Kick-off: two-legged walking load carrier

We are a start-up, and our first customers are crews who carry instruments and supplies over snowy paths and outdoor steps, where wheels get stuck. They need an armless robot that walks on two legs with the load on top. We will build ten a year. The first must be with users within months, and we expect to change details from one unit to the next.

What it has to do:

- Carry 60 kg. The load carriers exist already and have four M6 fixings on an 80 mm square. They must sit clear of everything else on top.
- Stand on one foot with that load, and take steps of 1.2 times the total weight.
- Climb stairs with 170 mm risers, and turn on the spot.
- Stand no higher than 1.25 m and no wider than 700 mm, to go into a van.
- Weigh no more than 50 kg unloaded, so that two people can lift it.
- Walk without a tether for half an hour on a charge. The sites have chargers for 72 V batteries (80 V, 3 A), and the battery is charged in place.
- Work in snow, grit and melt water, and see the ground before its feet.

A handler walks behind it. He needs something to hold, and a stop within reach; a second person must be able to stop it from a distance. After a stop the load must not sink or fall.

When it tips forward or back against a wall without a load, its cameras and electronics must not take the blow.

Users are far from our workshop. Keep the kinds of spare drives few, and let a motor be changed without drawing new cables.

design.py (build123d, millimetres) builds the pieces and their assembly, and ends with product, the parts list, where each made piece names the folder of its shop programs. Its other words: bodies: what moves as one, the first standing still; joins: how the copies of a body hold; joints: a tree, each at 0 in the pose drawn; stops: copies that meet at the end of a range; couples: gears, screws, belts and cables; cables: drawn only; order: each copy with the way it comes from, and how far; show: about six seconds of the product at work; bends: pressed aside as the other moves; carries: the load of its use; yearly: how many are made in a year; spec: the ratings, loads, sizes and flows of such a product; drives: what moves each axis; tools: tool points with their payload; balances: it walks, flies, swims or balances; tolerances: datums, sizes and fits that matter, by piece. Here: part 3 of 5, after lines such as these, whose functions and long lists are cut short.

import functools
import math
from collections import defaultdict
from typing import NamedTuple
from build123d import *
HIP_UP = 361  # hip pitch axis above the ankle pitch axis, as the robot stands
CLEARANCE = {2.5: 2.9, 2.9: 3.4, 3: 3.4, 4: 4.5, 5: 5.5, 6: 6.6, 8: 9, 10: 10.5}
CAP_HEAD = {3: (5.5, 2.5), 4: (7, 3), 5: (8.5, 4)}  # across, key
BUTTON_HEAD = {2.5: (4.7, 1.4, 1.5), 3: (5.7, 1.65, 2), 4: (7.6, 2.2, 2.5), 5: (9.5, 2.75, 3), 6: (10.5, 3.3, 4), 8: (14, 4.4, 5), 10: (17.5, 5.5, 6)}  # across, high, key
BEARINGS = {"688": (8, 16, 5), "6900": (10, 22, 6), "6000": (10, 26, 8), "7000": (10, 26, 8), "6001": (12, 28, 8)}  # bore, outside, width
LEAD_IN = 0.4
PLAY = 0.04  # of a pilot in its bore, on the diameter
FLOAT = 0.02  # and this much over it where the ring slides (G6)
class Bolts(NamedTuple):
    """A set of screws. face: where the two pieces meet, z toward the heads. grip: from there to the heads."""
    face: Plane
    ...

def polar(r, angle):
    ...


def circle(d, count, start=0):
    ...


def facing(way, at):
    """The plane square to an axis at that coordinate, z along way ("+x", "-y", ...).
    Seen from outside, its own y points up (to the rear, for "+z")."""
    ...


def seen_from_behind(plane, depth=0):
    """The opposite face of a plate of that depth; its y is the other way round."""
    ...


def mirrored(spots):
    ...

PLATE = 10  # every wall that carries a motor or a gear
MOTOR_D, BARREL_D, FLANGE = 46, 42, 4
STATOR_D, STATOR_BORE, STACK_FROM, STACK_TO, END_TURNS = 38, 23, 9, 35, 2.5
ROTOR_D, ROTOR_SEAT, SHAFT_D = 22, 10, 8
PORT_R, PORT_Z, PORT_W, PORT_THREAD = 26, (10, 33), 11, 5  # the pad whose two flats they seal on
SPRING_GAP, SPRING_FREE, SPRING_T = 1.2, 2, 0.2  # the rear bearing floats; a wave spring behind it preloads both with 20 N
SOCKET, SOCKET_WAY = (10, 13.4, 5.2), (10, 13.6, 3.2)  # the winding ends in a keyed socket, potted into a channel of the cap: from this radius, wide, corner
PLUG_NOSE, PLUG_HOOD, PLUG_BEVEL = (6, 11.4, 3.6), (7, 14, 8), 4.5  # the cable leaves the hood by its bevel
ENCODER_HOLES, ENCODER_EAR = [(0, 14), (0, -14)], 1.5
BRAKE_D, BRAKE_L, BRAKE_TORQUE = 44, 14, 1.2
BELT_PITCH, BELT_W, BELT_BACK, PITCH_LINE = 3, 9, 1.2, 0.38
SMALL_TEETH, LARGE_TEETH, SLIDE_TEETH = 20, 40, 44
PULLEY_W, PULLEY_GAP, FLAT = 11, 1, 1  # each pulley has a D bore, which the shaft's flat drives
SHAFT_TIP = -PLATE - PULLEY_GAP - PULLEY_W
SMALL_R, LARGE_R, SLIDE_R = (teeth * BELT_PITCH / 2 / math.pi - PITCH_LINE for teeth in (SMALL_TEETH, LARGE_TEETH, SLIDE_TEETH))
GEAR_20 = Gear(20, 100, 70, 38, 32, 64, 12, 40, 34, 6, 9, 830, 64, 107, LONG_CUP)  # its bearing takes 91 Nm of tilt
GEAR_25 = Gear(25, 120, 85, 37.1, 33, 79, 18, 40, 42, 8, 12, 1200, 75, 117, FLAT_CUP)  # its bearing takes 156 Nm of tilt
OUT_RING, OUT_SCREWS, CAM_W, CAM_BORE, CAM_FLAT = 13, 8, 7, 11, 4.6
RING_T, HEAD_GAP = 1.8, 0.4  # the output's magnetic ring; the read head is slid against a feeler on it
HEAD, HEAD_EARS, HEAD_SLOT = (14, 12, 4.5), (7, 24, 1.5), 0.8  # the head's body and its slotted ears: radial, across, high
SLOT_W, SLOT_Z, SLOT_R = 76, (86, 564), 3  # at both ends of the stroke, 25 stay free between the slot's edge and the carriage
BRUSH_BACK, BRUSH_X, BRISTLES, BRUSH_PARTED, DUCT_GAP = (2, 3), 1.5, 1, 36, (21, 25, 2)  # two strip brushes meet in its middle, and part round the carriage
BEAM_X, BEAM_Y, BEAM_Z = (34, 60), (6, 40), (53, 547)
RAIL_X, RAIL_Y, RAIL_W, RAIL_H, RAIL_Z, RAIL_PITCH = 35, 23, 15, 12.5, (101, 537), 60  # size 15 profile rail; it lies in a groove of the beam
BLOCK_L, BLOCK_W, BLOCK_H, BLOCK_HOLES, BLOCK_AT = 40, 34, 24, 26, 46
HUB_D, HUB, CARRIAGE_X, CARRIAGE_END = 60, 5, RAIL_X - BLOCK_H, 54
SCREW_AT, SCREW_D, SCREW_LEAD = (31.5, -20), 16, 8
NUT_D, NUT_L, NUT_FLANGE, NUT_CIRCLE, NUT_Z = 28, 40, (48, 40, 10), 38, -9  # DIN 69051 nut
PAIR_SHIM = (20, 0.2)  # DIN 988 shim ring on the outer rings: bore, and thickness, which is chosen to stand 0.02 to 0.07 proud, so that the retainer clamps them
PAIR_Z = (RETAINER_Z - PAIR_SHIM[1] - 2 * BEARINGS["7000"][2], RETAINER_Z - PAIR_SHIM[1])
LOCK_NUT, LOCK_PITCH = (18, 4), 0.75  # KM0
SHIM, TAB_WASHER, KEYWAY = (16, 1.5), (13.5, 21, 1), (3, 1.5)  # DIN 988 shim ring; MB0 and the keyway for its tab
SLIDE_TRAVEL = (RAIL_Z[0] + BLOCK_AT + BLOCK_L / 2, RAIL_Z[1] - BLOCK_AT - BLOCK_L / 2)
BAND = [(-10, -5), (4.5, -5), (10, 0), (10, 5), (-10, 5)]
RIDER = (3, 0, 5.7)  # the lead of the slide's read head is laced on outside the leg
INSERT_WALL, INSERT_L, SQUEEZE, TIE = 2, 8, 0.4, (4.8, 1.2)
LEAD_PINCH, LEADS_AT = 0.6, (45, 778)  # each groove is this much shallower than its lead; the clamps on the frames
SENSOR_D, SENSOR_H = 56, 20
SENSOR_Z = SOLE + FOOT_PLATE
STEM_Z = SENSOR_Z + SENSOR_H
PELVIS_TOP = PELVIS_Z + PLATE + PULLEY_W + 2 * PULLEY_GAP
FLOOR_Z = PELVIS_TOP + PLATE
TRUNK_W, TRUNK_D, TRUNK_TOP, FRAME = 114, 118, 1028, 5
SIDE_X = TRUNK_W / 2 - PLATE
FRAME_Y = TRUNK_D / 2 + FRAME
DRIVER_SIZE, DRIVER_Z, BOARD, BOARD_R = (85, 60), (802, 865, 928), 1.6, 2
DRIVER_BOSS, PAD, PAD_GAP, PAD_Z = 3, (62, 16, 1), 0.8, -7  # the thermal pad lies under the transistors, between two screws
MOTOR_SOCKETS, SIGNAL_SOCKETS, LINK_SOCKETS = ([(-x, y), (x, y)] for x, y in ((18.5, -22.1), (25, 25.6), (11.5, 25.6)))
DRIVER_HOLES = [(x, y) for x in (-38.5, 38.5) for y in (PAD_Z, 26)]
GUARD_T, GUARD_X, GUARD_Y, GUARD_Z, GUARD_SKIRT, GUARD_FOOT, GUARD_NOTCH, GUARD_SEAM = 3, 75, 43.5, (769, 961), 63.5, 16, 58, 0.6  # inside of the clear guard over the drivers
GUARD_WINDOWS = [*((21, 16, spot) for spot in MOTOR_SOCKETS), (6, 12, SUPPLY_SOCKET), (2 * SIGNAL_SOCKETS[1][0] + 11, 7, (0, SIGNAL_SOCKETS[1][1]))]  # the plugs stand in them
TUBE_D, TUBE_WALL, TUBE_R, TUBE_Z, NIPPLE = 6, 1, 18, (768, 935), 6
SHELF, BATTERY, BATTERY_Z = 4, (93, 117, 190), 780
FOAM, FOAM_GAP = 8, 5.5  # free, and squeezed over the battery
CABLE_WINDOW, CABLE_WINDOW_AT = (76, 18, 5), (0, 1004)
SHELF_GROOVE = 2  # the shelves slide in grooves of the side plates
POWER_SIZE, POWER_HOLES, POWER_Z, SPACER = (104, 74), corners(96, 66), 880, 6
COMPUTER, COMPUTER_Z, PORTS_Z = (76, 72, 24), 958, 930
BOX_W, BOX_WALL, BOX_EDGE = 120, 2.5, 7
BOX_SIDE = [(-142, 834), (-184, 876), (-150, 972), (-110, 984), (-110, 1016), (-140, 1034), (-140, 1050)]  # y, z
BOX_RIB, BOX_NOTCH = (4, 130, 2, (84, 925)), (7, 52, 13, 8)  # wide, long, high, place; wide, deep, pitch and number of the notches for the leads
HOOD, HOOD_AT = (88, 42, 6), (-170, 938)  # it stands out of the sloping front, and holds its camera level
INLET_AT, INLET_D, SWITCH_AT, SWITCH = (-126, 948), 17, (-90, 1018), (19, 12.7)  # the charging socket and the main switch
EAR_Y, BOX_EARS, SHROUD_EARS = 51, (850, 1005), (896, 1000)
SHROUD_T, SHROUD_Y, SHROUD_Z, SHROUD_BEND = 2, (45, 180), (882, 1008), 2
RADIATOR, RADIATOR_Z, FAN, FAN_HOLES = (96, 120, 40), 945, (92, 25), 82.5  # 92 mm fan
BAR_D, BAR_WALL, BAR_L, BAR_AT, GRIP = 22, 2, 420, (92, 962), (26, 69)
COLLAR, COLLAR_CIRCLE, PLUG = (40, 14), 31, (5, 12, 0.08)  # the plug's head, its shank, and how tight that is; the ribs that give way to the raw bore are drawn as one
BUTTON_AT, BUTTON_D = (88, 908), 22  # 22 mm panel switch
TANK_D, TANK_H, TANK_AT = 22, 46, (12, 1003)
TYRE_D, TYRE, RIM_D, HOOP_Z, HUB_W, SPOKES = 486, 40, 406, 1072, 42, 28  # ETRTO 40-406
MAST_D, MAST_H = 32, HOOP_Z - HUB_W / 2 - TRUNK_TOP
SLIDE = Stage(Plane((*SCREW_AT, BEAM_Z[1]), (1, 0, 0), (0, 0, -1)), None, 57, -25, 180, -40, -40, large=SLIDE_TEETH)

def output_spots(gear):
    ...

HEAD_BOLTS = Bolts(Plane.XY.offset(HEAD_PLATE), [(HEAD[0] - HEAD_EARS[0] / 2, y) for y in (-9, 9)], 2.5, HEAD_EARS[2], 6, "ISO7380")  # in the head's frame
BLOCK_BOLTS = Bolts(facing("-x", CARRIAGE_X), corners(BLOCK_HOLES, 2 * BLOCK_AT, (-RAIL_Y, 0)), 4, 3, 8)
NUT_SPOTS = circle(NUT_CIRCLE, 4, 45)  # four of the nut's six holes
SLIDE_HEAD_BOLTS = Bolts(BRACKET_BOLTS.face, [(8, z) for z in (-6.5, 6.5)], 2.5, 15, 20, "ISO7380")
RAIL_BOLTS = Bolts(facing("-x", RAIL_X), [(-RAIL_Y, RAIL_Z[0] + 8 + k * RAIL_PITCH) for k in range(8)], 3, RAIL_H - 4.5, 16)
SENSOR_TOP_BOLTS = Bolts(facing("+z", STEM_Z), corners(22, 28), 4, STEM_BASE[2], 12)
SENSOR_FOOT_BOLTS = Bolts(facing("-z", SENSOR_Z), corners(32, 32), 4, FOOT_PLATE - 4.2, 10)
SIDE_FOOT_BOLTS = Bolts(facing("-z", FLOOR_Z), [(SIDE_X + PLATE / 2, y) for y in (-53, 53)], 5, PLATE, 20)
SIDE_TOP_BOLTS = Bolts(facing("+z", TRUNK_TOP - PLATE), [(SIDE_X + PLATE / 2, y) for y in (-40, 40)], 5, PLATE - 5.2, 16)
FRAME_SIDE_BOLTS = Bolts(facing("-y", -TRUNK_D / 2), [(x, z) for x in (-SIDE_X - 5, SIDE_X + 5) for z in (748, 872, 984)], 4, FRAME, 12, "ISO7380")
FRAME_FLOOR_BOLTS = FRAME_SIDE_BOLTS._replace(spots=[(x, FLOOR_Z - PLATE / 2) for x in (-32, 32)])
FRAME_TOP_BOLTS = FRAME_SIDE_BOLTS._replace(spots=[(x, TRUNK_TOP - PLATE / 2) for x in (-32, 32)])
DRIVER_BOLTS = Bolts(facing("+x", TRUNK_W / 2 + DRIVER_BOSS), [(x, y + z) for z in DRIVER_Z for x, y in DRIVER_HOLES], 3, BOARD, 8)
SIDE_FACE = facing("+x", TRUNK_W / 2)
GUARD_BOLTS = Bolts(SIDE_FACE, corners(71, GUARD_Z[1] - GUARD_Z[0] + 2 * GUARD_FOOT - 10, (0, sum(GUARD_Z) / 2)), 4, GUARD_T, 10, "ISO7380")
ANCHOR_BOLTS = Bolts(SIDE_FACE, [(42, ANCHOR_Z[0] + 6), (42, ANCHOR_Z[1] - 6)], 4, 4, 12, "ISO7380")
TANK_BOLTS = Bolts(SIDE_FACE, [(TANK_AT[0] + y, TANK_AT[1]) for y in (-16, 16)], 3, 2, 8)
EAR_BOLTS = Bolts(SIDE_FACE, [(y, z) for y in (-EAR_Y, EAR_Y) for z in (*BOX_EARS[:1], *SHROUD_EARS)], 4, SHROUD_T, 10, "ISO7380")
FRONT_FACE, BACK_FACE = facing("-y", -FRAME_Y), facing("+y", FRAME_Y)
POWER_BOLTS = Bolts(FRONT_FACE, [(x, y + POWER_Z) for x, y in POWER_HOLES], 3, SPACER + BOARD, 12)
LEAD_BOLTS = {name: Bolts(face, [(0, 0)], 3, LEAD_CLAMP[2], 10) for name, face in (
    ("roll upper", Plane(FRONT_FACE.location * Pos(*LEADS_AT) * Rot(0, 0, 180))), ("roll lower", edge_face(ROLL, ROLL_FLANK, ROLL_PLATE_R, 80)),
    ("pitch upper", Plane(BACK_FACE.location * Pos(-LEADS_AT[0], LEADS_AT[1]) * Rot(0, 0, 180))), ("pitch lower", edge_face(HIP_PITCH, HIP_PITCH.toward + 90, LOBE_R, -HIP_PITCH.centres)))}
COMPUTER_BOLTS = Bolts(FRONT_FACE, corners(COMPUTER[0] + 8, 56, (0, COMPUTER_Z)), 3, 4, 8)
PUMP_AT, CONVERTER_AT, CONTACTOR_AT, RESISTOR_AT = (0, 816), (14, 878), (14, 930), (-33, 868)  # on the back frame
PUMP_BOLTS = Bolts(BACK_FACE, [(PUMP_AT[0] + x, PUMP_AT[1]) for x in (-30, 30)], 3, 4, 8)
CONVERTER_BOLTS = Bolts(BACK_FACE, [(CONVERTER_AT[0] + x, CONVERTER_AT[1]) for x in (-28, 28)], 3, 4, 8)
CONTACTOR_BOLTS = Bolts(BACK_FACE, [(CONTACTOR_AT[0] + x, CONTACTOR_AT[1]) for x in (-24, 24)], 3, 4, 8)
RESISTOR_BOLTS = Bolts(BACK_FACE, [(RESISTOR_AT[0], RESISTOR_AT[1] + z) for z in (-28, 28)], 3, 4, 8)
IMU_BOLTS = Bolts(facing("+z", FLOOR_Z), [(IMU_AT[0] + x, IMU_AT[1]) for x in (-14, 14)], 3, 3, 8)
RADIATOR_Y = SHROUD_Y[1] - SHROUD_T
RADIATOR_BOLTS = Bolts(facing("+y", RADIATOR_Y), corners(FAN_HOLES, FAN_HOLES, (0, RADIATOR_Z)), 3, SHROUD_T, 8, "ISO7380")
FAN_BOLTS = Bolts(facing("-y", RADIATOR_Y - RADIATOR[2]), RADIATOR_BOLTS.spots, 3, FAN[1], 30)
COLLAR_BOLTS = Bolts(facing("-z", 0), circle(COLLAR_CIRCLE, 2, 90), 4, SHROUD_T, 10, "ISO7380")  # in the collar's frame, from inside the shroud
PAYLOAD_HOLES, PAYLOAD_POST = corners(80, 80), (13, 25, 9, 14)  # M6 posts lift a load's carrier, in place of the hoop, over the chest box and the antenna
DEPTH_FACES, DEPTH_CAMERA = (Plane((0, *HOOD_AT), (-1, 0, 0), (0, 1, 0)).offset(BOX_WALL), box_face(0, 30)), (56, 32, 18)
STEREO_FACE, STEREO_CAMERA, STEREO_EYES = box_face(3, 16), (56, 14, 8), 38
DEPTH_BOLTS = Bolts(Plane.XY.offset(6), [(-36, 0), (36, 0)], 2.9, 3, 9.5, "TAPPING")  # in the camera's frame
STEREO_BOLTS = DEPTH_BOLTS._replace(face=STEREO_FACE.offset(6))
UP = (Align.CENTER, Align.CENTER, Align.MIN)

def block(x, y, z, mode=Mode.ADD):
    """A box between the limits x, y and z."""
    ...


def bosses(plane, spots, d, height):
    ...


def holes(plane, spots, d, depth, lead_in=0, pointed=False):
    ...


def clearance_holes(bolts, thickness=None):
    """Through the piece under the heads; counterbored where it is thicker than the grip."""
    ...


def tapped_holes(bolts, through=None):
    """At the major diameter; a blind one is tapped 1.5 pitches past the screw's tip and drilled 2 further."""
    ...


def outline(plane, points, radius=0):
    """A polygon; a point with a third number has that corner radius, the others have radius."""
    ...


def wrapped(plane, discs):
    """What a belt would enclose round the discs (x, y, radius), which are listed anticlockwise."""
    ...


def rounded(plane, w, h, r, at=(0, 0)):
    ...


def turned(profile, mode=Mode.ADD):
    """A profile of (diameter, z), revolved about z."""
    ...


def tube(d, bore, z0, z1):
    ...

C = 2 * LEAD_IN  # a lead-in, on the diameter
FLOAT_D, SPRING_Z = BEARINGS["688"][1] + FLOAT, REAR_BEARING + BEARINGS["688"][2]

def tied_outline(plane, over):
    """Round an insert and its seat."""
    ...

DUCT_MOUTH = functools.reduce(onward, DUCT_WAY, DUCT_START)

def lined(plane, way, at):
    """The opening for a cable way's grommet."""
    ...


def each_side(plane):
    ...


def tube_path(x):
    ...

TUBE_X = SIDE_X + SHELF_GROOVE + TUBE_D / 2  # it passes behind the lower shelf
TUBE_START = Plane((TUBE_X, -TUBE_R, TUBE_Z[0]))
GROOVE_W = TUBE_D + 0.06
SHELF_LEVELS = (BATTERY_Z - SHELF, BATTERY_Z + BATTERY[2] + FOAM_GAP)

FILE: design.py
def make_side_plate():
    """The trunk's side, and the cold plate of three drivers."""
    with BuildPart() as part:
        block((SIDE_X, TRUNK_W / 2), (-TRUNK_D / 2, TRUNK_D / 2), (FLOOR_Z, TRUNK_TOP - PLATE))
        bosses(SIDE_FACE, DRIVER_BOLTS.spots, 7, DRIVER_BOSS)
        for z in DRIVER_Z:
            extrude(rounded(SIDE_FACE, *PAD[:2], 3, (0, z + PAD_Z)), DRIVER_BOSS - PAD_GAP)
        with BuildSketch(TUBE_START, mode=Mode.PRIVATE) as groove:
            Circle(GROOVE_W / 2)
            Rectangle(TUBE_D + SHELF_GROOVE, GROOVE_W, align=(Align.MAX, Align.CENTER))
        sweep(groove.sketch, tube_path(TUBE_X), mode=Mode.SUBTRACT)
        for z in SHELF_LEVELS:
            block((SIDE_X, SIDE_X + SHELF_GROOVE), (-TRUNK_D / 2, TRUNK_D / 2), (z, z + SHELF + 0.2), Mode.SUBTRACT)
        extrude(rounded(SIDE_FACE, GUARD_NOTCH, 44, 7, (0, FLOOR_Z + 29)), -PLATE, mode=Mode.SUBTRACT)
        extrude(rounded(SIDE_FACE, 22, 28, 7, (-23, 996)), -PLATE, mode=Mode.SUBTRACT)
        tapped_holes(DRIVER_BOLTS, PLATE + DRIVER_BOSS)
        for bolts in (TANK_BOLTS, EAR_BOLTS, GUARD_BOLTS, ANCHOR_BOLTS):
            tapped_holes(bolts, PLATE)
        for bolts in (SIDE_FOOT_BOLTS, SIDE_TOP_BOLTS):
            tapped_holes(bolts)
        for face, way in zip(each_side(FRAME_SIDE_BOLTS.face), (1, -1)):
            tapped_holes(FRAME_SIDE_BOLTS._replace(face=face, spots=[spot for spot in FRAME_SIDE_BOLTS.spots if spot[0] * way > 0]))
    return part.part


def guard_half(way):
    """Half of a clear tray over three drivers, which keeps snow, drips, fingers and the leg off them. The signal leads' slots are open to the seam."""
    t, x, foot, (z0, z1), half = GUARD_T, GUARD_X, TRUNK_W / 2, GUARD_Z, GUARD_Y - GUARD_T
    hat = [(foot, z0 - GUARD_FOOT, 0), (foot, z0, 2 * t), (x, z0, t), (x, z1, t), (foot, z1, 2 * t), (foot, z1 + GUARD_FOOT, 0),
           (foot + t, z1 + GUARD_FOOT, 0), (foot + t, z1 + t, t), (x + t, z1 + t, 2 * t), (x + t, z0 - t, 2 * t), (foot + t, z0 - t, t), (foot + t, z0 - GUARD_FOOT, 0)]
    side = [(GUARD_SKIRT, GUARD_Y, 0), (x, GUARD_Y, t)], [(x + t, GUARD_Y + t, 2 * t), (GUARD_SKIRT, GUARD_Y + t, 0)]
    channel = [*side[0], *((a, -b, r) for a, b, r in side[0][::-1]), *((a, -b, r) for a, b, r in side[1][::-1]), *side[1]]
    with BuildPart() as part:
        extrude(outline(facing("-y", half), hat), 2 * half, (0, -1, 0))
        extrude(outline(facing("+z", z0 + t), channel), z1 - z0 - 2 * t)
        for z in DRIVER_Z:
            for w, h, (y, up) in GUARD_WINDOWS:
                extrude(rounded(facing("+x", x), w, h, 2, (y, z + up)), t, mode=Mode.SUBTRACT)
        block((foot, foot + t), (-GUARD_NOTCH / 2, GUARD_NOTCH / 2), (z0 - GUARD_FOOT, z0 - 3 * t), Mode.SUBTRACT)  # the hoses pass
        clearance_holes(GUARD_BOLTS)
        split(bisect_by=Plane((0, way * GUARD_SEAM / 2, 0), z_dir=(0, way, 0)))
    return part.part


def make_driver_guard():
    return guard_half(-1)


def make_second_driver_guard():
    return guard_half(1)

def frame(windows, carried):
    """Drawn as the front one; the back one is turned half a turn."""
    with BuildPart() as part:
        extrude(rounded(FRONT_FACE, TRUNK_W, TRUNK_TOP - PELVIS_TOP, 3, (0, (TRUNK_TOP + PELVIS_TOP) / 2)), -FRAME)
        for window in [rounded(FRONT_FACE, 88, 20, 4, (0, 735)), *(rounded(FRONT_FACE, 41, 19, 3, (x, 761)) for x in (-23.5, 23.5)), lined(FRONT_FACE, CABLE_WINDOW, CABLE_WINDOW_AT), *windows]:
            extrude(window, -FRAME, mode=Mode.SUBTRACT)
        for bolts in (FRAME_SIDE_BOLTS, FRAME_FLOOR_BOLTS, FRAME_TOP_BOLTS):
            clearance_holes(bolts)
        for bolts in (*carried, LEAD_BOLTS["roll upper"]._replace(spots=[LEADS_AT, *mirrored([LEADS_AT])])):
            tapped_holes(bolts._replace(face=FRONT_FACE), FRAME)
    return part.part


def make_front_frame():
    return frame([outline(FRONT_FACE, [(-47, 828, 3), (-45, 786, 22), (45, 786, 22), (47, 828, 3)]), rounded(FRONT_FACE, 70, 56, 8, (0, POWER_Z))], (POWER_BOLTS, COMPUTER_BOLTS))


def make_back_frame():
    return frame([], (PUMP_BOLTS, CONVERTER_BOLTS, CONTACTOR_BOLTS, RESISTOR_BOLTS))


def make_battery_shelf():
    """One lies under the battery and one over it; they slide into the side plates, and the frames shut them in."""
    with BuildPart() as part:
        with BuildSketch():
            RectangleRounded(2 * (SIDE_X + SHELF_GROOVE) - 0.4, TRUNK_D - 0.4, 2)
            RectangleRounded(60, 84, 10, mode=Mode.SUBTRACT)
        extrude(amount=SHELF)
    return part.part


def make_battery_pad():
    with BuildPart() as part:
        with BuildSketch():
            RectangleRounded(BATTERY[0] - 5, BATTERY[1] - 5, 6)
            RectangleRounded(62, 86, 10, mode=Mode.SUBTRACT)
        extrude(amount=FOAM)
    return part.part


@functools.cache
def box_body(inset):
    with BuildPart() as part:
        with BuildSketch(facing("+x", inset - BOX_W / 2)):
            add(outline(Plane.XY, [(0, BOX_SIDE[0][1]), *BOX_SIDE, (0, BOX_SIDE[-1][1])]))
            if inset:
                offset(amount=-inset, kind=Kind.INTERSECTION)
        extrude(amount=BOX_W - 2 * inset)
        sides = part.faces().filter_by(Axis.X)
        chamfer([edge for side in sides for edge in side.edges()], BOX_EDGE - 0.6 * inset)
    return part.part


BOX_BOLTS = Bolts(SIDE_FACE, [(-EAR_Y, z) for z in (BOX_EARS[0], SHROUD_EARS[1])], 4, (BOX_W - TRUNK_W) / 2, 10, "ISO7380")
SHROUD_BOLTS = EAR_BOLTS._replace(spots=[(EAR_Y, z) for z in SHROUD_EARS])


def both_flanks(bolts):
    """The same screws on the trunk's other side."""
    return bolts, bolts._replace(face=facing("-x", -TRUNK_W / 2), spots=mirrored(bolts.spots))


def make_chest_box():
    """Covers the computer and the power board, and carries the cameras, the main switch and the charging socket."""
    (w, h, r), front, flank = HOOD, DEPTH_FACES[0], facing("+x", BOX_W / 2)
    with BuildPart() as part:
        add(box_body(0))
        extrude(rounded(front.offset(-BOX_WALL), w, h, r), h / 2)
        add(box_body(BOX_WALL), mode=Mode.SUBTRACT)
        extrude(rounded(front, w - 2 * BOX_WALL, h - 2 * BOX_WALL, r - BOX_WALL), h / 2, mode=Mode.SUBTRACT)
        block((-BOX_W, BOX_W), (-FRAME_Y - 0.3, 0), (0, HOOP_Z), Mode.SUBTRACT)
        block((BOX_WALL - BOX_W / 2 + 3, BOX_W / 2 - BOX_WALL - 3), (-FRAME_Y - 0.3 - BOX_WALL, -FRAME_Y - 0.3), (TRUNK_TOP + 1, BOX_SIDE[-1][1] - BOX_WALL + 0.5))
        for bolts in both_flanks(BOX_BOLTS):
            way = math.copysign(1, bolts.spots[0][0])
            for y, z in bolts.spots:  # ears on the side plates
                extrude(rounded(bolts.face, 28, 14, 6, (y + 7 * way, z)), bolts.grip)
            clearance_holes(bolts)
            for k in range(5):  # vents
                extrude(rounded(bolts.face, 36, 3, 1.4, (118 * way, 886 + 9 * k)), bolts.grip, mode=Mode.SUBTRACT)
            extrude(rounded(bolts.face.offset(bolts.grip), *BOX_RIB[:2], 1.9, (BOX_RIB[3][0] * way, BOX_RIB[3][1])), BOX_RIB[2])
        for bolts in (*(DEPTH_BOLTS._replace(face=face.offset(6)) for face in DEPTH_FACES), STEREO_BOLTS):
            bosses(bolts.face.offset(-6.5), bolts.spots, 8, 6.5)
            holes(bolts.face, bolts.spots, 2.3, 7.2)
        for face in DEPTH_FACES:
            extrude(rounded(face, DEPTH_CAMERA[0] + 0.6, DEPTH_CAMERA[1] + 0.6, 5), -BOX_WALL, mode=Mode.SUBTRACT)
        holes(STEREO_FACE, [(-STEREO_EYES / 2, 0), (STEREO_EYES / 2, 0)], 10.6, BOX_WALL)
        holes(flank, [INLET_AT], INLET_D + 0.4, BOX_WALL)
        extrude(rounded(flank, SWITCH[0] + 0.3, SWITCH[1] + 0.3, 0.1, SWITCH_AT), -BOX_WALL, mode=Mode.SUBTRACT)
        wide, deep, pitch, count = BOX_NOTCH  # open to the rear: the box slides over the leads, and no finger enters
        for k in range(count):
            extrude(rounded(facing("+z", BOX_SIDE[0][1]), wide, 2 * deep, 3, (pitch * (k - (count - 1) / 2), -FRAME_Y)), BOX_WALL + 1, mode=Mode.SUBTRACT)
    return part.part


SHROUD_SLOTS, SHROUD_SLOT, SHROUD_GAP = (8, 20, 32), (8, 96), 0.3
HOSE_WINDOW, HOSE_WINDOW_AT = (16, 36), (100, 912)


def cooler_shroud(side):
    """One of two angles round radiator and fan; they also carry the handlebar and the stop button."""
    half, (y0, y1), r = TRUNK_W / 2, SHROUD_Y, SHROUD_BEND
    out = half + SHROUD_T
    section = [(out, y0), (out, y1, r + SHROUD_T), (SHROUD_GAP, y1), (SHROUD_GAP, RADIATOR_Y), (half, RADIATOR_Y, r), (half, y0)]
    flank = facing("+x", out if side > 0 else -half)
    with BuildPart() as part:
        extrude(outline(facing("+z", SHROUD_Z[0]), [(side * x, *rest) for x, *rest in section]), SHROUD_Z[1] - SHROUD_Z[0])
        for x in SHROUD_SLOTS:
            extrude(rounded(RADIATOR_BOLTS.face, *SHROUD_SLOT, 3, (-side * x, RADIATOR_Z)), SHROUD_T, mode=Mode.SUBTRACT)
        clearance_holes(RADIATOR_BOLTS)
        holes(flank, SHROUD_BOLTS.spots, CLEARANCE[4], SHROUD_T)
        holes(flank, [BAR_AT], BAR_D + 0.3, SHROUD_T)
        holes(flank, [(BAR_AT[0], BAR_AT[1] + way * COLLAR_CIRCLE / 2) for way in (-1, 1)], CLEARANCE[4], SHROUD_T)
        if side > 0:
            holes(flank, [BUTTON_AT], BUTTON_D + 0.4, SHROUD_T)
        else:
            extrude(rounded(flank, *HOSE_WINDOW, 6, HOSE_WINDOW_AT), -SHROUD_T, mode=Mode.SUBTRACT)
    return part.part


def make_left_shroud():
    return cooler_shroud(1)


def make_right_shroud():
    return cooler_shroud(-1)


BAR_HOLES, BAR_HOLE = [(0, side * (TRUNK_W / 2 + SHROUD_T + COLLAR[1] / 2)) for side in (-1, 1)], 6.1  # each collar's set screw goes through its wall


def make_handlebar():
    with BuildPart() as part:
        tube(BAR_D, BAR_D - 2 * BAR_WALL, -BAR_L / 2, BAR_L / 2)
        holes(facing("+y", BAR_D / 2), BAR_HOLES, BAR_HOLE, BAR_D / 2)
    return part.part


MAST_OUTSIDE = [(MAST_D - 1, 0), (MAST_D, 0.5), (MAST_D, 6), (20, MAST_H - 4), (20, MAST_H - 0.5), (19, MAST_H)]


def make_mast():
    with BuildPart() as part:
        turned([(CLEARANCE[10], 0), *MAST_OUTSIDE, (CLEARANCE[10], MAST_H)])
    return part.part


def bare_board(size, spots, pegs=()):
    with BuildPart() as part:
        extrude(rounded(Plane.XY, *size, BOARD_R), BOARD)
        holes(Plane.XY.offset(BOARD), spots, 3.2, BOARD)
        if pegs:
            holes(Plane.XY.offset(BOARD), pegs, 3, BOARD)
    return part.part


def make_driver_board():
    return bare_board(DRIVER_SIZE, DRIVER_HOLES, [(x + side * 8.02, y - 2.32) for x, y in MOTOR_SOCKETS for side in (-1, 1)])  # the pegs of Mega-Fit sockets


def make_power_board():
    return bare_board(POWER_SIZE, POWER_HOLES)


# ================================================================ bought parts
def hex_socket(z, key, depth):
    with BuildSketch(Plane.XY.offset(z)) as sketch:
        RegularPolygon(key / 2, 6, major_radius=False)
    extrude(sketch.sketch, -depth, mode=Mode.SUBTRACT)


def make_screw(kind, m, length):
    tip = [(0, -length), (0.77 * m, -length), (m, 0.12 * m - length), (m, 0)]
    with BuildPart() as part:
        if kind == "ISO4762":
            d, key = CAP_HEAD[m]
            turned([*tip, (d, 0), (d, 0.9 * m), (0.9 * d, m), (0, m)])
            hex_socket(m, key, 0.55 * m)
        elif kind == "ISO7380":
            d, high, key = BUTTON_HEAD[m]
            turned([*tip, (d, 0), (d, 0.15 * high), (0.9 * d, 0.4 * high), (0.52 * d, high), (0, high)])
            hex_socket(high, key, 0.6 * high)
        elif kind == "ISO4026":
            turned([*tip, (0, 0)])
            hex_socket(0, m / 2, 0.5 * m)
        else:
            turned([(0, -length), (0.6, -length), (m, 0.8 * m - length), (m, 0), (5.5, 0), (5.5, 1.4), (3.6, 2.4), (0, 2.4)])
            for w, l in ((0.8, 3), (3, 0.8)):
                block((-w / 2, w / 2), (-l / 2, l / 2), (1.1, 2.4), Mode.SUBTRACT)
    return part.part


def make_dowel(d, length):
    with BuildPart() as part:
        turned([(0, 0), (d - 1, 0), (d, 0.5), (d, length - 0.5), (d - 1, length), (0, length)])
    return part.part


def ball_track(name, gap, mode):
    """The balls run in the inner ring's groove, and so keep the two rings together. They are drawn as one ring"""
    bore, outside, width = BEARINGS[name]
    with Locations((0, 0, width / 2)):
        Torus((bore + outside) / 4, 0.15 * (outside - bore) + gap, mode=mode)


def make_inner_ring(name):
    bore, outside, width = BEARINGS[name]
    with BuildPart() as part:
        tube(bore + 0.32 * (outside - bore), bore, 0, width)
        ball_track(name, 0.05, Mode.SUBTRACT)
    return part.part


def make_outer_ring(name):
    """With its balls and seals."""
    bore, outside, width = BEARINGS[name]
    seal, ring = bore + 0.32 * (outside - bore) + 0.1, outside - 0.32 * (outside - bore)
    with BuildPart() as part:
        turned([(seal, 0.3), (ring, 0.3), (ring, 0), (outside, 0), (outside, width), (ring, width), (ring, width - 0.3), (seal, width - 0.3)])
        ball_track(name, 0, Mode.ADD)
    return part.part


def make_stator():
    z0, z1, winding = STACK_FROM, STACK_TO, STATOR_D - 3
    with BuildPart() as part:
        turned([(STATOR_BORE, z0), (STATOR_BORE + 2, z0), (STATOR_BORE + 2, z0 - END_TURNS), (winding, z0 - END_TURNS), (winding, z0), (STATOR_D - PLAY, z0), (STATOR_D - PLAY, z1),
                (winding, z1), (winding, z1 + END_TURNS), (STATOR_BORE + 2, z1 + END_TURNS), (STATOR_BORE + 2, z1), (STATOR_BORE, z1)])
    return part.part


def make_rotor():
    with BuildPart() as part:
        tube(ROTOR_D, ROTOR_SEAT, STACK_FROM, STACK_TO)
    return part.part


def make_o_ring():
    with BuildPart() as part:
        Torus(20.5, 0.5)
    return part.part


def make_wave_spring():
    """Three waves, drawn a tenth into the bearing and into the cap."""
    outside, bore, rise = BEARINGS["688"][1] - 0.2, 13.6, SPRING_GAP + 0.2 - SPRING_T
    with BuildPart() as part:
        for k in range(6):
            with BuildSketch(*(Plane(Rot(0, 0, 60 * j) * Pos(0, 0, j % 2 * rise - 0.1) * Plane.XZ.location) for j in (k, k + 1))), Locations((bore / 2 - 1, 0)):
                Rectangle(5, SPRING_T, align=(Align.MIN, Align.MIN))
            loft(ruled=True)
        Cylinder(outside / 2, 2 * SPRING_FREE, mode=Mode.INTERSECT)
        Cylinder(bore / 2, 2 * SPRING_FREE, mode=Mode.SUBTRACT)
    return part.part


def make_magnet():
    with BuildPart() as part:
        Cylinder(3, 2.5, align=UP)
    return part.part


def make_motor_encoder():
    with BuildPart() as part:
        extrude(wrapped(Plane.XY, [(10, 0, 2), (*ENCODER_HOLES[0], 3.5), (-10, 0, 2), (*ENCODER_HOLES[1], 3.5)]), ENCODER_EAR)
        Cylinder(10, 3.2, align=UP)
        holes(Plane.XY.offset(ENCODER_EAR), ENCODER_HOLES, CLEARANCE[2.5], ENCODER_EAR)
    return part.part


def plug_nose():
    """Keyed by one round end."""
    _, w, h = PLUG_NOSE
    return wrapped(facing("+x", MOTOR_D / 2), [(-w / 2, -h / 2, 0), ((w - h) / 2, 0, h / 2), (-w / 2, h / 2, 0)])


def make_motor_socket():
    """Its three pins are left off"""
    deep, w, h = SOCKET
    with BuildPart() as part:
        extrude(rounded(facing("+x", MOTOR_D / 2), w, h, 0.5), -deep)
        extrude(plug_nose(), PLUG_NOSE[0], (-1, 0, 0), mode=Mode.SUBTRACT)
    return part.part


def make_motor_plug():
    (out, w, h), r = PLUG_HOOD, MOTOR_D / 2
    with BuildPart() as part:
        extrude(outline(Plane.XZ, [(r, -h / 2, 0), (r + out, -h / 2), (r + out, h / 2 - PLUG_BEVEL), (r + out - PLUG_BEVEL, h / 2), (r, h / 2, 0)], 1), w / 2, both=True)
        extrude(plug_nose(), PLUG_NOSE[0], (-1, 0, 0))
    return part.part


def make_brake_body():
    with BuildPart() as part:
        turned([(10, 0), (BRAKE_D, 0), (BRAKE_D, BRAKE_L), (10, BRAKE_L), (10, 6), (23, 6), (23, 2), (10, 2)])
        holes(Plane.XY.offset(BRAKE_L), ENCODER_HOLES, CLEARANCE[2.5], BRAKE_L)
    return part.part


def make_brake_disc():
    with BuildPart() as part:
        tube(22.4, SHAFT_D + PLAY, 2.1, 5.9)
        block((SHAFT_D / 2 - 0.48, SHAFT_D / 2 + 1), (-3, 3), (2.1, 5.9))
    return part.part


ELBOW_TIP = (10, 0, 4)


def make_hose_elbow():
    with BuildPart() as part:
        turned([(0, -PORT_THREAD), (5, -PORT_THREAD), (5, 0), (7.5, 0), (7.5, 6.5), (6.5, 7), (0, 7)])
        bosses(facing("+x", 0), [(0, ELBOW_TIP[2])], 4, ELBOW_TIP[0])
        holes(facing("-z", -PORT_THREAD), [(0, 0)], 2.5, PORT_THREAD + ELBOW_TIP[2] + 1)
        holes(facing("+x", ELBOW_TIP[0]), [(0, ELBOW_TIP[2])], 2.4, ELBOW_TIP[0])
    return part.part


def make_hose_nipple():
    """Its barb is left off"""
    with BuildPart() as part:
        tube(TUBE_D - 2 * TUBE_WALL - PLAY, 2.6, -NIPPLE, NIPPLE)
    return part.part


def pulley(r, teeth, bore, m, flanges):
    """z = 0 is the middle of the belt; its wall lies toward +z."""
    with BuildPart() as part:
        with BuildSketch():
            Circle(r)
            with PolarLocations(r - 0.25, teeth, start_angle=180 / teeth):
                Circle(0.9, mode=Mode.SUBTRACT)
        extrude(amount=PULLEY_W / 2, both=True)
        for side in flanges:
            tube(2 * math.ceil(r + 1.7), bore, side * PULLEY_W / 2, side * (PULLEY_W / 2 - 0.8))
        holes(Plane.XY.offset(PULLEY_W / 2), [(0, 0)], bore + 0.02, PULLEY_W)
        block((bore / 2 - FLAT + 0.01, bore / 2 + 1), (-bore / 2 + 1, bore / 2 - 1), (-PULLEY_W / 2, PULLEY_W / 2))
        holes(facing("+x", r), [(0, 0)], m, r)
    return part.part


def make_small_pulley():
    return pulley(SMALL_R, SMALL_TEETH, SHAFT_D, 3, (-1, 1))


def make_large_pulley():
    return pulley(LARGE_R, LARGE_TEETH, 10, 4, ())


def make_slide_pulley():
    return pulley(SLIDE_R, SLIDE_TEETH, 10, 4, ())


def make_small_yaw_pulley():
    """The yaw pulleys have one flange each, so that the motor's can be lowered into its belt."""
    return pulley(SMALL_R, SMALL_TEETH, SHAFT_D, 3, (1,))


def make_large_yaw_pulley():
    return pulley(LARGE_R, LARGE_TEETH, 10, 4, (1,))


def make_belt(stage):
    """Its teeth are left off"""
    with BuildPart() as part:
        for over, mode in ((BELT_BACK, Mode.ADD), (0.02, Mode.SUBTRACT)):
            extrude(wrapped(Plane.XY, [(0, 0, (SLIDE_R if stage is SLIDE else LARGE_R) + over), (stage.centres, 0, SMALL_R + over)]), BELT_W / 2, both=True, mode=mode)
    return part.part


def rollers(gear, gap):
    """The crossed rollers' track, as a ridge between output ring and case."""
    z, race = (gear.length - OUT_RING + gear.shoulder) / 2, gear.race + gap
    return [(race, z - 2.5), (race + 5, z), (race, z + 2.5)]


def make_circular_spline(gear):
    """With the output bearing's outer ring and seal."""
    teeth, z = gear.teeth_d + 0.1, gear.length - OUT_RING - 1
    with BuildPart() as part:
        turned([(teeth, -1.5), (gear.spigot - PLAY, -1.5), (gear.spigot - PLAY, 0), (gear.d, 0), (gear.d, gear.shoulder - 0.4), (gear.d - 0.8, gear.shoulder), (gear.race + 0.1, gear.shoulder),
                *rollers(gear, 0.1)[::-1], (gear.race + 0.1, z), (teeth + 2, z), (teeth + 2, CAM_W + 1), (teeth, CAM_W + 1)])
        holes(Plane.XY.offset(gear.shoulder), circle(gear.case_circle, gear.case_screws), CLEARANCE[3], gear.shoulder)
    return part.part


def make_flexspline(gear):
    """The thin cup, with the output flange that is the bearing's inner ring."""
    d, z = gear.teeth_d, gear.length - OUT_RING
    with BuildPart() as part:
        turned([(d - 1.4, 0), (d, 0), (d, z - 1.3), (24, z - 1.3), (24, z), (gear.race, z), *rollers(gear, 0), (gear.race, gear.length), (FLOAT_D + C, gear.length), (FLOAT_D, gear.length - LEAD_IN),
                (FLOAT_D, gear.far_bearing), (13.5, gear.far_bearing), (13.5, z - 2), (d - 1.4, z - 2)])
        holes(Plane.XY.offset(gear.length), output_spots(gear), gear.out_m, gear.out_thread)
    return part.part


def make_wave_generator(gear):
    """The cam with its thin bearing; its bore has a flat."""
    d = gear.teeth_d - 1.5
    with BuildPart() as part:
        turned([(CAM_BORE, 0.5), (18, 0.5), (18, 2.5), (d - 12, 2.5), (d - 12, 0.5), (d, 0.5), (d, CAM_W + 0.5), (d - 12, CAM_W + 0.5), (d - 12, CAM_W - 1.5), (18, CAM_W - 1.5),
                (18, CAM_W + 0.5), (CAM_BORE, CAM_W + 0.5)])
        block((CAM_FLAT + 0.02, CAM_BORE / 2 + 1), (-4, 4), (0.5, CAM_W + 0.5))
    return part.part


def make_encoder_ring(gear):
    with BuildPart() as part:
        tube(gear.race + 2 * RING_T, gear.race + PLAY, gear.shoulder + 0.5, gear.shoulder + 3.6)
    return part.part


def make_read_head():
    """x = 0 is the face that reads the ring."""
    with BuildPart() as part:
        extrude(rounded(Plane.XY, *HEAD[:2], 0.8, (HEAD[0] / 2, 0)), HEAD[2])
        with BuildSketch(HEAD_BOLTS.face):
            with Locations((HEAD_BOLTS.spots[0][0], 0)):
                RectangleRounded(*HEAD_EARS[:2], 2)
            with Locations(*HEAD_BOLTS.spots):
                SlotCenterToCenter(HEAD_SLOT, CLEARANCE[HEAD_BOLTS.m], mode=Mode.SUBTRACT)
        extrude(amount=HEAD_EARS[2])
    return part.part


def rail_section(gap):
    """Across the leg, with the waist that the balls run in."""
    x, half = RAIL_X, RAIL_W / 2 + gap
    side = [(x, half), (x - 4, half), (x - 5.5, half - 1.7), (x - 8, half - 1.7), (x - 9.5, half), (x - RAIL_H - gap, half)]
    return [(a, RAIL_Y + b) for a, b in side] + [(a, RAIL_Y - b) for a, b in side[::-1]]


def make_rail():
    with BuildPart() as part:
        extrude(outline(facing("+z", RAIL_Z[0]), rail_section(0)), RAIL_Z[1] - RAIL_Z[0])
        clearance_holes(RAIL_BOLTS, RAIL_H)
    return part.part


BLOCK_SPOTS = [(-RAIL_Y - BLOCK_HOLES / 2, 0), (-RAIL_Y + BLOCK_HOLES / 2, 0)]


def make_guide_block():
    with BuildPart() as part:
        block((CARRIAGE_X, RAIL_X - 4.5), (RAIL_Y - BLOCK_W / 2, RAIL_Y + BLOCK_W / 2), (-BLOCK_L / 2, BLOCK_L / 2))
        extrude(outline(Plane.XY, rail_section(0.04)), BLOCK_L / 2, both=True, mode=Mode.SUBTRACT)
        holes(BLOCK_BOLTS.face, BLOCK_SPOTS, 4, 6.5)
    return part.part


LOCK_Z = PAIR_Z[0] - SHIM[1] - TAB_WASHER[2]
SCREW_FOOT = LOCK_Z - LOCK_NUT[1] - 1.5
TOP_JOURNAL = BEARINGS["6000"][0] - FLOAT  # the top bearing goes on by hand, so that no press loads the fixed pair


def make_ball_screw():
    """Its track is left off"""
    z0, z1 = PAIR_Z[1], BEAM_Z[1]
    with BuildPart() as part:
        turned([(0, SCREW_FOOT), (10 - C, SCREW_FOOT), (10, SCREW_FOOT + LEAD_IN), (10, z0), (14, z0), (14, z0 + 2), (SCREW_D, z0 + 3), (SCREW_D, z1 - 3), (14, z1 - 2), (14, z1), (TOP_JOURNAL, z1),
                (TOP_JOURNAL, z1 - SHAFT_TIP - LEAD_IN), (10 - C, z1 - SHAFT_TIP), (0, z1 - SHAFT_TIP)])
        block((FLAT - 5, -6), (-5, 5), (z1 - SHAFT_TIP - PULLEY_W, z1 - SHAFT_TIP), Mode.SUBTRACT)
        block((5 - KEYWAY[1], 6), (-KEYWAY[0] / 2, KEYWAY[0] / 2), (SCREW_FOOT, PAIR_Z[0]), Mode.SUBTRACT)
    return part.part


def make_shim_ring():
    with BuildPart() as part:
        tube(SHIM[0], 10.1, -SHIM[1], 0)
    return part.part


def make_bearing_shim():
    with BuildPart() as part:
        tube(BEARINGS["7000"][1] - 0.1, PAIR_SHIM[0] + 0.1, 0, PAIR_SHIM[1])
    return part.part


def make_tab_washer():
    """z = 0 is the face toward the nut. Its inner tab lies in the keyway, and one outer tab is bent into a slot of the nut; the others are drawn flat"""
    ring, over, thick = TAB_WASHER
    half, root = KEYWAY[0] / 2 - 0.1, LOCK_NUT[0] / 2 - 1.9
    with BuildPart() as part:
        with BuildSketch():
            Circle(ring / 2)
            with PolarLocations(over / 2, 9):
                Rectangle(over - ring, 2 * half, align=(Align.MAX, Align.CENTER))
            Circle(5.05, mode=Mode.SUBTRACT)
        extrude(amount=thick)
        block((root + thick, over), (-half, half), (0, thick), Mode.SUBTRACT)
        block((root, root + thick), (-half, half), (-3, 0))
        block((5.1 - KEYWAY[1], ring / 2), (-half, half), (0, thick))
    return part.part


def make_lock_nut():
    """z = 0 is the face that bears on the tab washer."""
    d, thick = LOCK_NUT
    with BuildPart() as part:
        turned([(10, 0), (TAB_WASHER[0], 0), (d, -1), (d, -thick), (10, -thick)])
        with PolarLocations(d / 2, 4):
            Box(4, 3, 2 * thick, mode=Mode.SUBTRACT)
    return part.part


def make_ball_nut():
    d, flats, thick = NUT_FLANGE
    with BuildPart() as part:
        turned([(SCREW_D + 0.1, thick - NUT_L), (NUT_D - PLAY, thick - NUT_L), (NUT_D - PLAY, 0), (d, 0), (d, thick), (SCREW_D + 0.1, thick)])
        Box(flats, 2 * d, 2 * NUT_L, mode=Mode.INTERSECT)
        holes(Plane.XY.offset(thick), [*NUT_SPOTS, *circle(NUT_CIRCLE, 2, 90)], CLEARANCE[5], thick)
    return part.part


TAPE_Y, SLIDE_HEAD_Y = (BEAM_Y[0] + 1, BEAM_Y[0] + 7), 4.5


def make_slide_scale():
    with BuildPart() as part:
        block((BEAM_X[0] - 1.5, BEAM_X[0]), TAPE_Y, (SLIDE_TRAVEL[0] - 10, SLIDE_TRAVEL[1] + 10))
    return part.part


def make_slide_head():
    with BuildPart() as part:
        block((CARRIAGE_X, BEAM_X[0] - 2), (SLIDE_HEAD_Y, TAPE_Y[1] + 0.5), (-10, 10))
        holes(SLIDE_HEAD_BOLTS.face.offset(SLIDE_HEAD_BOLTS.grip + 10), SLIDE_HEAD_BOLTS.spots, 5, 10)
        clearance_holes(SLIDE_HEAD_BOLTS)
    return part.part


BRUSH_Z = (SLOT_Z[0] + 0.5, SLOT_Z[1] - 0.5)


def make_brush(side):
    """Its bristles are drawn as one sheet, parted where the carriage's hub and duct stand"""
    (thick, wide), face = BRUSH_BACK, facing("+x", BRUSH_X)
    with BuildPart() as part:
        block((BRUSH_X - thick, BRUSH_X), (side * SLOT_W / 2, side * (SLOT_W / 2 + wide)), BRUSH_Z)
        block((BRUSH_X - (thick + BRISTLES) / 2, BRUSH_X - (thick - BRISTLES) / 2), (side * 0.1, side * SLOT_W / 2), BRUSH_Z)
        extrude(wrapped(face, [(0, HIP_UP - BRUSH_PARTED, 0), (0, HIP_UP, HUB_D / 2 + 0.1), (0, HIP_UP + BRUSH_PARTED, 0), (0, HIP_UP, HUB_D / 2 + 0.1)]), -thick, mode=Mode.SUBTRACT)
        extrude(rounded(face, *DUCT_GAP, (DUCT_MOUTH.position.Y + RIDER[0], HIP_UP + DUCT_MOUTH.position.Z)), -thick, mode=Mode.SUBTRACT)
    return part.part


def make_cable_tie():
    """Drawn SQUEEZE into the rubber that it grips."""
    (wide, thick), y = TIE, BAND[0][1] - INSERT_WALL
    with BuildPart() as part:
        extrude(tied_outline(Plane.XY, thick), wide / 2, both=True)
        extrude(tied_outline(Plane.XY, 0), wide / 2, both=True, mode=Mode.SUBTRACT)
        extrude(rounded(facing("-y", y), 6.5, 7.5, 1, (-3, 0)), 5)
    return part.part


def make_force_sensor():
    with BuildPart() as part:
        turned([(0, SENSOR_Z), (SENSOR_D, SENSOR_Z), (SENSOR_D, STEM_Z - 5), (SENSOR_D - 8, STEM_Z - 4), (SENSOR_D - 8, STEM_Z), (0, STEM_Z)])
        for bolts in (SENSOR_TOP_BOLTS, SENSOR_FOOT_BOLTS):
            holes(bolts.face, bolts.spots, 4, 8)
    return part.part


def unit(bolts, size, r=3):
    """A case on a flange, held by that set of screws; the case is in its middle."""
    xs, ys = zip(*bolts.spots)
    at = (sum(xs) / len(xs), sum(ys) / len(ys))
    extrude(rounded(bolts.face, max(xs) - min(xs) + 8, max(ys) - min(ys) + 10, 3.5, at), bolts.grip)
    extrude(rounded(bolts.face, *size[:2], r, at), size[2])
    clearance_holes(bolts)


def make_computer():
    with BuildPart() as part:
        unit(COMPUTER_BOLTS, COMPUTER)
        for x in range(-30, 31, 6):  # cooling ribs
            block((x - 1.5, x + 1.5), (-FRAME_Y - COMPUTER[2], 5 - FRAME_Y - COMPUTER[2]), (PORTS_Z + 8, COMPUTER_Z + COMPUTER[1] / 2), Mode.SUBTRACT)
    return part.part


def make_inertial_unit():
    with BuildPart() as part:
        unit(IMU_BOLTS, (20, 18, 11), 2)
    return part.part


def make_converter():
    with BuildPart() as part:
        unit(CONVERTER_BOLTS, (48, 56, 13))
    return part.part


def make_contactor():
    with BuildPart() as part:
        unit(CONTACTOR_BOLTS, (40, 30, 34), 6)
    return part.part


def make_brake_resistor():
    with BuildPart() as part:
        unit(RESISTOR_BOLTS, (20, 46, 15), 2)
    return part.part


def make_pump():
    with BuildPart() as part:
        unit(PUMP_BOLTS, (52, 52, 16), 8)
        bosses(BACK_FACE, [PUMP_AT], 46, 34)
        bosses(facing("-z", PUMP_AT[1]), [(x, -FRAME_Y - 25) for x in (-10, 10)], 4, 32)  # two outlets
        bosses(facing("-x", 0), [(-FRAME_Y - 25, PUMP_AT[1])], 4, 32)  # inlet
    return part.part


def make_radio():
    with BuildPart() as part:
        unit(TANK_BOLTS, (24, 30, 12))
        bosses(facing("+z", TANK_AT[1]), [(TRUNK_W / 2 + 7, TANK_AT[0])], 6, 40)
    return part.part


TANK_X, TANK_BARBS = TRUNK_W / 2 + TANK_D / 2 + 2, [TANK_AT[1] - TANK_H / 2 + z for z in (6, 13)]  # its barbs point to the cooler


def make_tank():
    z0 = TANK_AT[1] - TANK_H / 2
    with BuildPart() as part:
        with Locations((TANK_X, TANK_AT[0], z0)):
            Cylinder(TANK_D / 2, TANK_H - 6, align=UP)
        fillet(part.edges().filter_by(GeomType.CIRCLE), 3)
        bosses(facing("+z", z0), [(TANK_X, TANK_AT[0])], 15, TANK_H)  # filler cap
        unit(TANK_BOLTS, (10, 24, 5), 2)
        bosses(facing("-y", TANK_AT[0]), [(TANK_X, z) for z in TANK_BARBS], 4, TANK_D / 2 + 7)
    return part.part

def make_battery():
    with BuildPart() as part:
        extrude(rounded(facing("+z", BATTERY_Z), *BATTERY[:2], 6), BATTERY[2])
        extrude(rounded(facing("+z", BATTERY_Z + BATTERY[2]), 24, 16, 3, (0, 10)), 10)  # keyed socket
    return part.part


RADIATOR_BARBS = [(x, RADIATOR_Y - RADIATOR[2] / 2) for x in (-30, 0, 30)]


def make_radiator():
    w, h, t = RADIATOR
    with BuildPart() as part:
        extrude(rounded(RADIATOR_BOLTS.face, w, h, 5, (0, RADIATOR_Z)), -t)
        for k in range(-5, 6):  # air passes between the flat tubes
            block((6.5 * k - 2, 6.5 * k + 2), (RADIATOR_Y - t, RADIATOR_Y), (RADIATOR_Z - 44, RADIATOR_Z + 44), Mode.SUBTRACT)
        for bolts in (RADIATOR_BOLTS, FAN_BOLTS):
            holes(bolts.face, bolts.spots, 3, 8)
        bosses(facing("-z", RADIATOR_Z - h / 2), [(x, -y) for x, y in RADIATOR_BARBS], 4, 8)
    return part.part


def make_fan():
    size, thick = FAN
    face = Plane(FAN_BOLTS.face.from_local_coords((0, RADIATOR_Z)), FAN_BOLTS.face.x_dir, FAN_BOLTS.face.z_dir)
    with BuildPart() as part:
        with BuildSketch(face):
            RectangleRounded(size, size, 5)
            Circle(size / 2 - 2, mode=Mode.SUBTRACT)
            Circle(17)
        extrude(amount=thick)
        with Locations(face.offset(thick / 2)), PolarLocations(30, 7):
            Box(29, 22, 1.5, rotation=(40, 0, 0))
        clearance_holes(FAN_BOLTS)
    return part.part


def make_stop_button():
    """z = 0 is the panel's outside."""
    with BuildPart() as part:
        turned([(0, -12), (BUTTON_D, -12), (BUTTON_D, 0), (29, 0), (29, 5), (18, 6), (18, 13), (38, 14), (38, 20), (28, 25), (0, 26)])
    return part.part


def make_stop_contacts():
    with BuildPart() as part:
        turned([(0, -32), (28, -32), (28, -SHROUD_T), (BUTTON_D, -SHROUD_T), (BUTTON_D, -14), (0, -14)])
    return part.part


def make_charge_inlet():
    """With its cap on; z = 0 is the panel's outside."""
    with BuildPart() as part:
        turned([(0, -16), (INLET_D - 4, -16), (INLET_D - 4, -10), (INLET_D, -10), (INLET_D, 0), (25, 0), (25, 2), (21, 2), (21, 10), (19, 11), (0, 11)])
    return part.part


def make_inlet_nut():
    with BuildPart() as part:
        with BuildSketch(Plane.XY.offset(-BOX_WALL)):
            RegularPolygon(11, 6, major_radius=False)
            Circle(INLET_D / 2, mode=Mode.SUBTRACT)
        extrude(amount=-4)
    return part.part


def make_main_switch():
    """z = 0 is the panel's outside."""
    w, h = SWITCH
    with BuildPart() as part:
        block((-w / 2, w / 2), (-h / 2, h / 2), (-11, 0))
        block((-3.9, 3.9), (-2.4, 2.4), (-17, -11))
        block((-10.5, 10.5), (-7.5, 7.5), (0, 2))
        extrude(outline(Plane.XZ, [(-w / 2, -8), (w / 2, -8), (w / 2 + 0.7, -BOX_WALL), (-w / 2 - 0.7, -BOX_WALL)]), 3, both=True)  # its spring catches, drawn solid
        extrude(outline(Plane.XZ, [(-8.3, 2), (8.3, 2), (8.3, 5), (-8.3, 3)]), 5, both=True)
    return part.part


def make_depth_camera():
    """z = 0 is the inside of the box's wall."""
    (w, h, t), front = DEPTH_CAMERA, seen_from_behind(Plane.XY, BOX_WALL)
    with BuildPart() as part:
        extrude(rounded(Plane.XY.offset(-BOX_WALL), w, h, 4.7), t)
        extrude(rounded(DEPTH_BOLTS.face, 80, 10, 4), DEPTH_BOLTS.grip)
        clearance_holes(DEPTH_BOLTS)
        holes(front, [(-4, -3)], 16, 2, 1)
        holes(front, [(17, -3), (-20, -3)], 7, 1)
    return part.part


def make_stereo_camera():
    w, h, t = STEREO_CAMERA
    eyes, front = [(-STEREO_EYES / 2, 0), (STEREO_EYES / 2, 0)], seen_from_behind(STEREO_FACE, -1)
    with BuildPart() as part:
        extrude(rounded(STEREO_FACE.offset(1), w, h, 3), t)
        extrude(rounded(STEREO_BOLTS.face, 80, 10, 4), STEREO_BOLTS.grip)
        clearance_holes(STEREO_BOLTS)
        bosses(front, eyes, 10, 6)
        holes(front.offset(6), eyes, 6, 1, 1)
    return part.part


def make_thermal_pad():
    with BuildPart() as part:
        extrude(rounded(Plane.XY, *PAD[:2], 3), PAD[2])
    return part.part


def make_spacer():
    with BuildPart() as part:
        tube(6, 3.2, 0, SPACER)
    return part.part


def make_payload_post():
    flats, high, stud, depth = PAYLOAD_POST
    with BuildPart() as part:
        with BuildSketch():
            RegularPolygon(flats / 2, 6, major_radius=False, rotation=30)
        extrude(amount=high)
        bosses(facing("-z", 0), [(0, 0)], 6, stud)
        holes(Plane.XY.offset(high), [(0, 0)], 6, depth)
    return part.part


def make_collar():
    with BuildPart() as part:
        tube(COLLAR[0], BAR_D + PLAY, 0, COLLAR[1])
        holes(facing("+x", COLLAR[0] / 2), [(0, COLLAR[1] / 2)], 6, COLLAR[0] / 2)
        tapped_holes(COLLAR_BOLTS, COLLAR[1])
    return part.part


def make_grip():
    with BuildPart() as part:
        tube(GRIP[0], BAR_D, -GRIP[1], 0)
    return part.part


def make_bar_plug():
    (d, _), (head, shank, tight), bore = GRIP, PLUG, BAR_D - 2 * BAR_WALL
    with BuildPart() as part:
        turned([(0, -shank), (bore - 2, -shank), (bore + tight, 2 - shank), (bore + tight, 0), (d, 0), (d, head - 2), (d - 4, head), (0, head)])
    return part.part


RIM_H, RIM_W = 16, 24


def make_wheel():
    """Rim, spokes and hub."""
    seat, flange = RIM_D + 8, 14
    with BuildPart() as part:
        turned([(seat, -RIM_W / 2), (seat, RIM_W / 2), (seat - RIM_H, RIM_W / 2), (seat - 2 * RIM_H, 4), (seat - 2 * RIM_H, -4), (seat - RIM_H, -RIM_W / 2)])
        half = [(CLEARANCE[10], HUB_W / 2), (20, HUB_W / 2), (24, flange + 2), (46, flange + 2), (46, flange - 2), (22, flange - 3)]
        turned([*half, *((d, -z) for d, z in half[::-1])])
        ends = [(Vector(*polar(19, 360 * k / SPOKES + (50 if k % 4 < 2 else -50)), flange * (-1) ** k), Vector(*polar(seat / 2 - RIM_H + 2, 360 * k / SPOKES), 0)) for k in range(SPOKES)]
        add([Solid.make_cylinder(1, (rim - hub).length, Plane(hub, z_dir=rim - hub)) for hub, rim in ends])
    return part.part


def make_tyre():
    seat = RIM_D / 2 + 4
    with BuildPart() as part:
        with BuildSketch(Plane.XZ):
            with Locations((TYRE_D / 2 - TYRE / 2, 0)):
                Circle(TYRE / 2)
            Rectangle(2 * seat, 2 * TYRE, mode=Mode.SUBTRACT)
        revolve(axis=Axis.Z)
    return part.part


# ================================================================ copies, and the order in which they go together
PLACES = defaultdict(list)  # piece: the place of each copy
BODIES = defaultdict(list, trunk=[])
JOINS, JOINTS, COUPLES, DRIVES, STOPS, BENDS = [], [], [], [], [], []
FASTENERS = {}
HIGH_TENSILE = [("ISO7380", gear.out_m) for gear in (GEAR_20, GEAR_25)]  # class 10.9: their preload carries a gear's torque by friction
TERMINALS = {}  # where a cable or hose ends: body, and a place whose z points along it
X, Y, Z = Vector(1, 0, 0), Vector(0, 1, 0), Vector(0, 0, 1)


def point(place, at=(0, 0, 0)):
    return [round(v, 3) for v in (place * Pos(*at)).position]


def way(place, along=Z):
    return [round(v, 5) for v in (place * Pos(*along)).position - place.position]


def copy_of(piece, place, body):
    PLACES[piece].append(place)
    BODIES[body].append(name := f"{piece}-{len(PLACES[piece])}")
    return name


def put(steps, names, place, along=Z, travel=40):
    steps.append({"put": names, "from": way(place, along.normalized()), "travel": travel})


def fit(steps, piece, place, body, along=Z, travel=40, to=None, join=None):
    name = copy_of(piece, place, body)
    put(steps, [name], place, along, travel)
    if to:
        JOINS.append([name, to, join])
    return name


def fit_group(steps, name, inner, place, along, travel):
    steps.append({"group": name, "steps": inner})
    put(steps, ["@" + name], place, along, travel)


def fastener(kind, m, length):
    piece = {"ISO4762": "Cap screw M", "ISO7380": "Button screw M", "ISO4026": "Set screw M", "TAPPING": "Tapping screw ", "ISO2338": "Dowel "}[kind] + f"{m:g}x{length:g}"
    FASTENERS[piece] = f"{kind} {'M' * (kind not in ('TAPPING', 'ISO2338'))}{m:g}x{length:g}" + " 10.9" * ((kind, m) in HIGH_TENSILE)
    return piece


def screw_on(steps, bolts, link, body):
    """Screws and set screws in metal are set with medium thread locker, which is not listed as a join"""
    face = link * bolts.face.location
    put(steps, [copy_of(fastener(bolts.kind, bolts.m, bolts.length), face * Pos(*spot, bolts.grip), body) for spot in bolts.spots], face, Z, bolts.length + 2)


def pin(steps, pins, link, body, into):
    face = link * pins.face.location
    for spot in pins.spots:
        fit(steps, fastener("ISO2338", pins.d, pins.length), face * Pos(*spot, -pins.length / 2), body, Z, pins.length, into, "press")


def set_screw(steps, place, body, m, length, tip):
    fit(steps, fastener("ISO4026", m, length), place * facing("+x", tip + length).location, body, Z, 16)
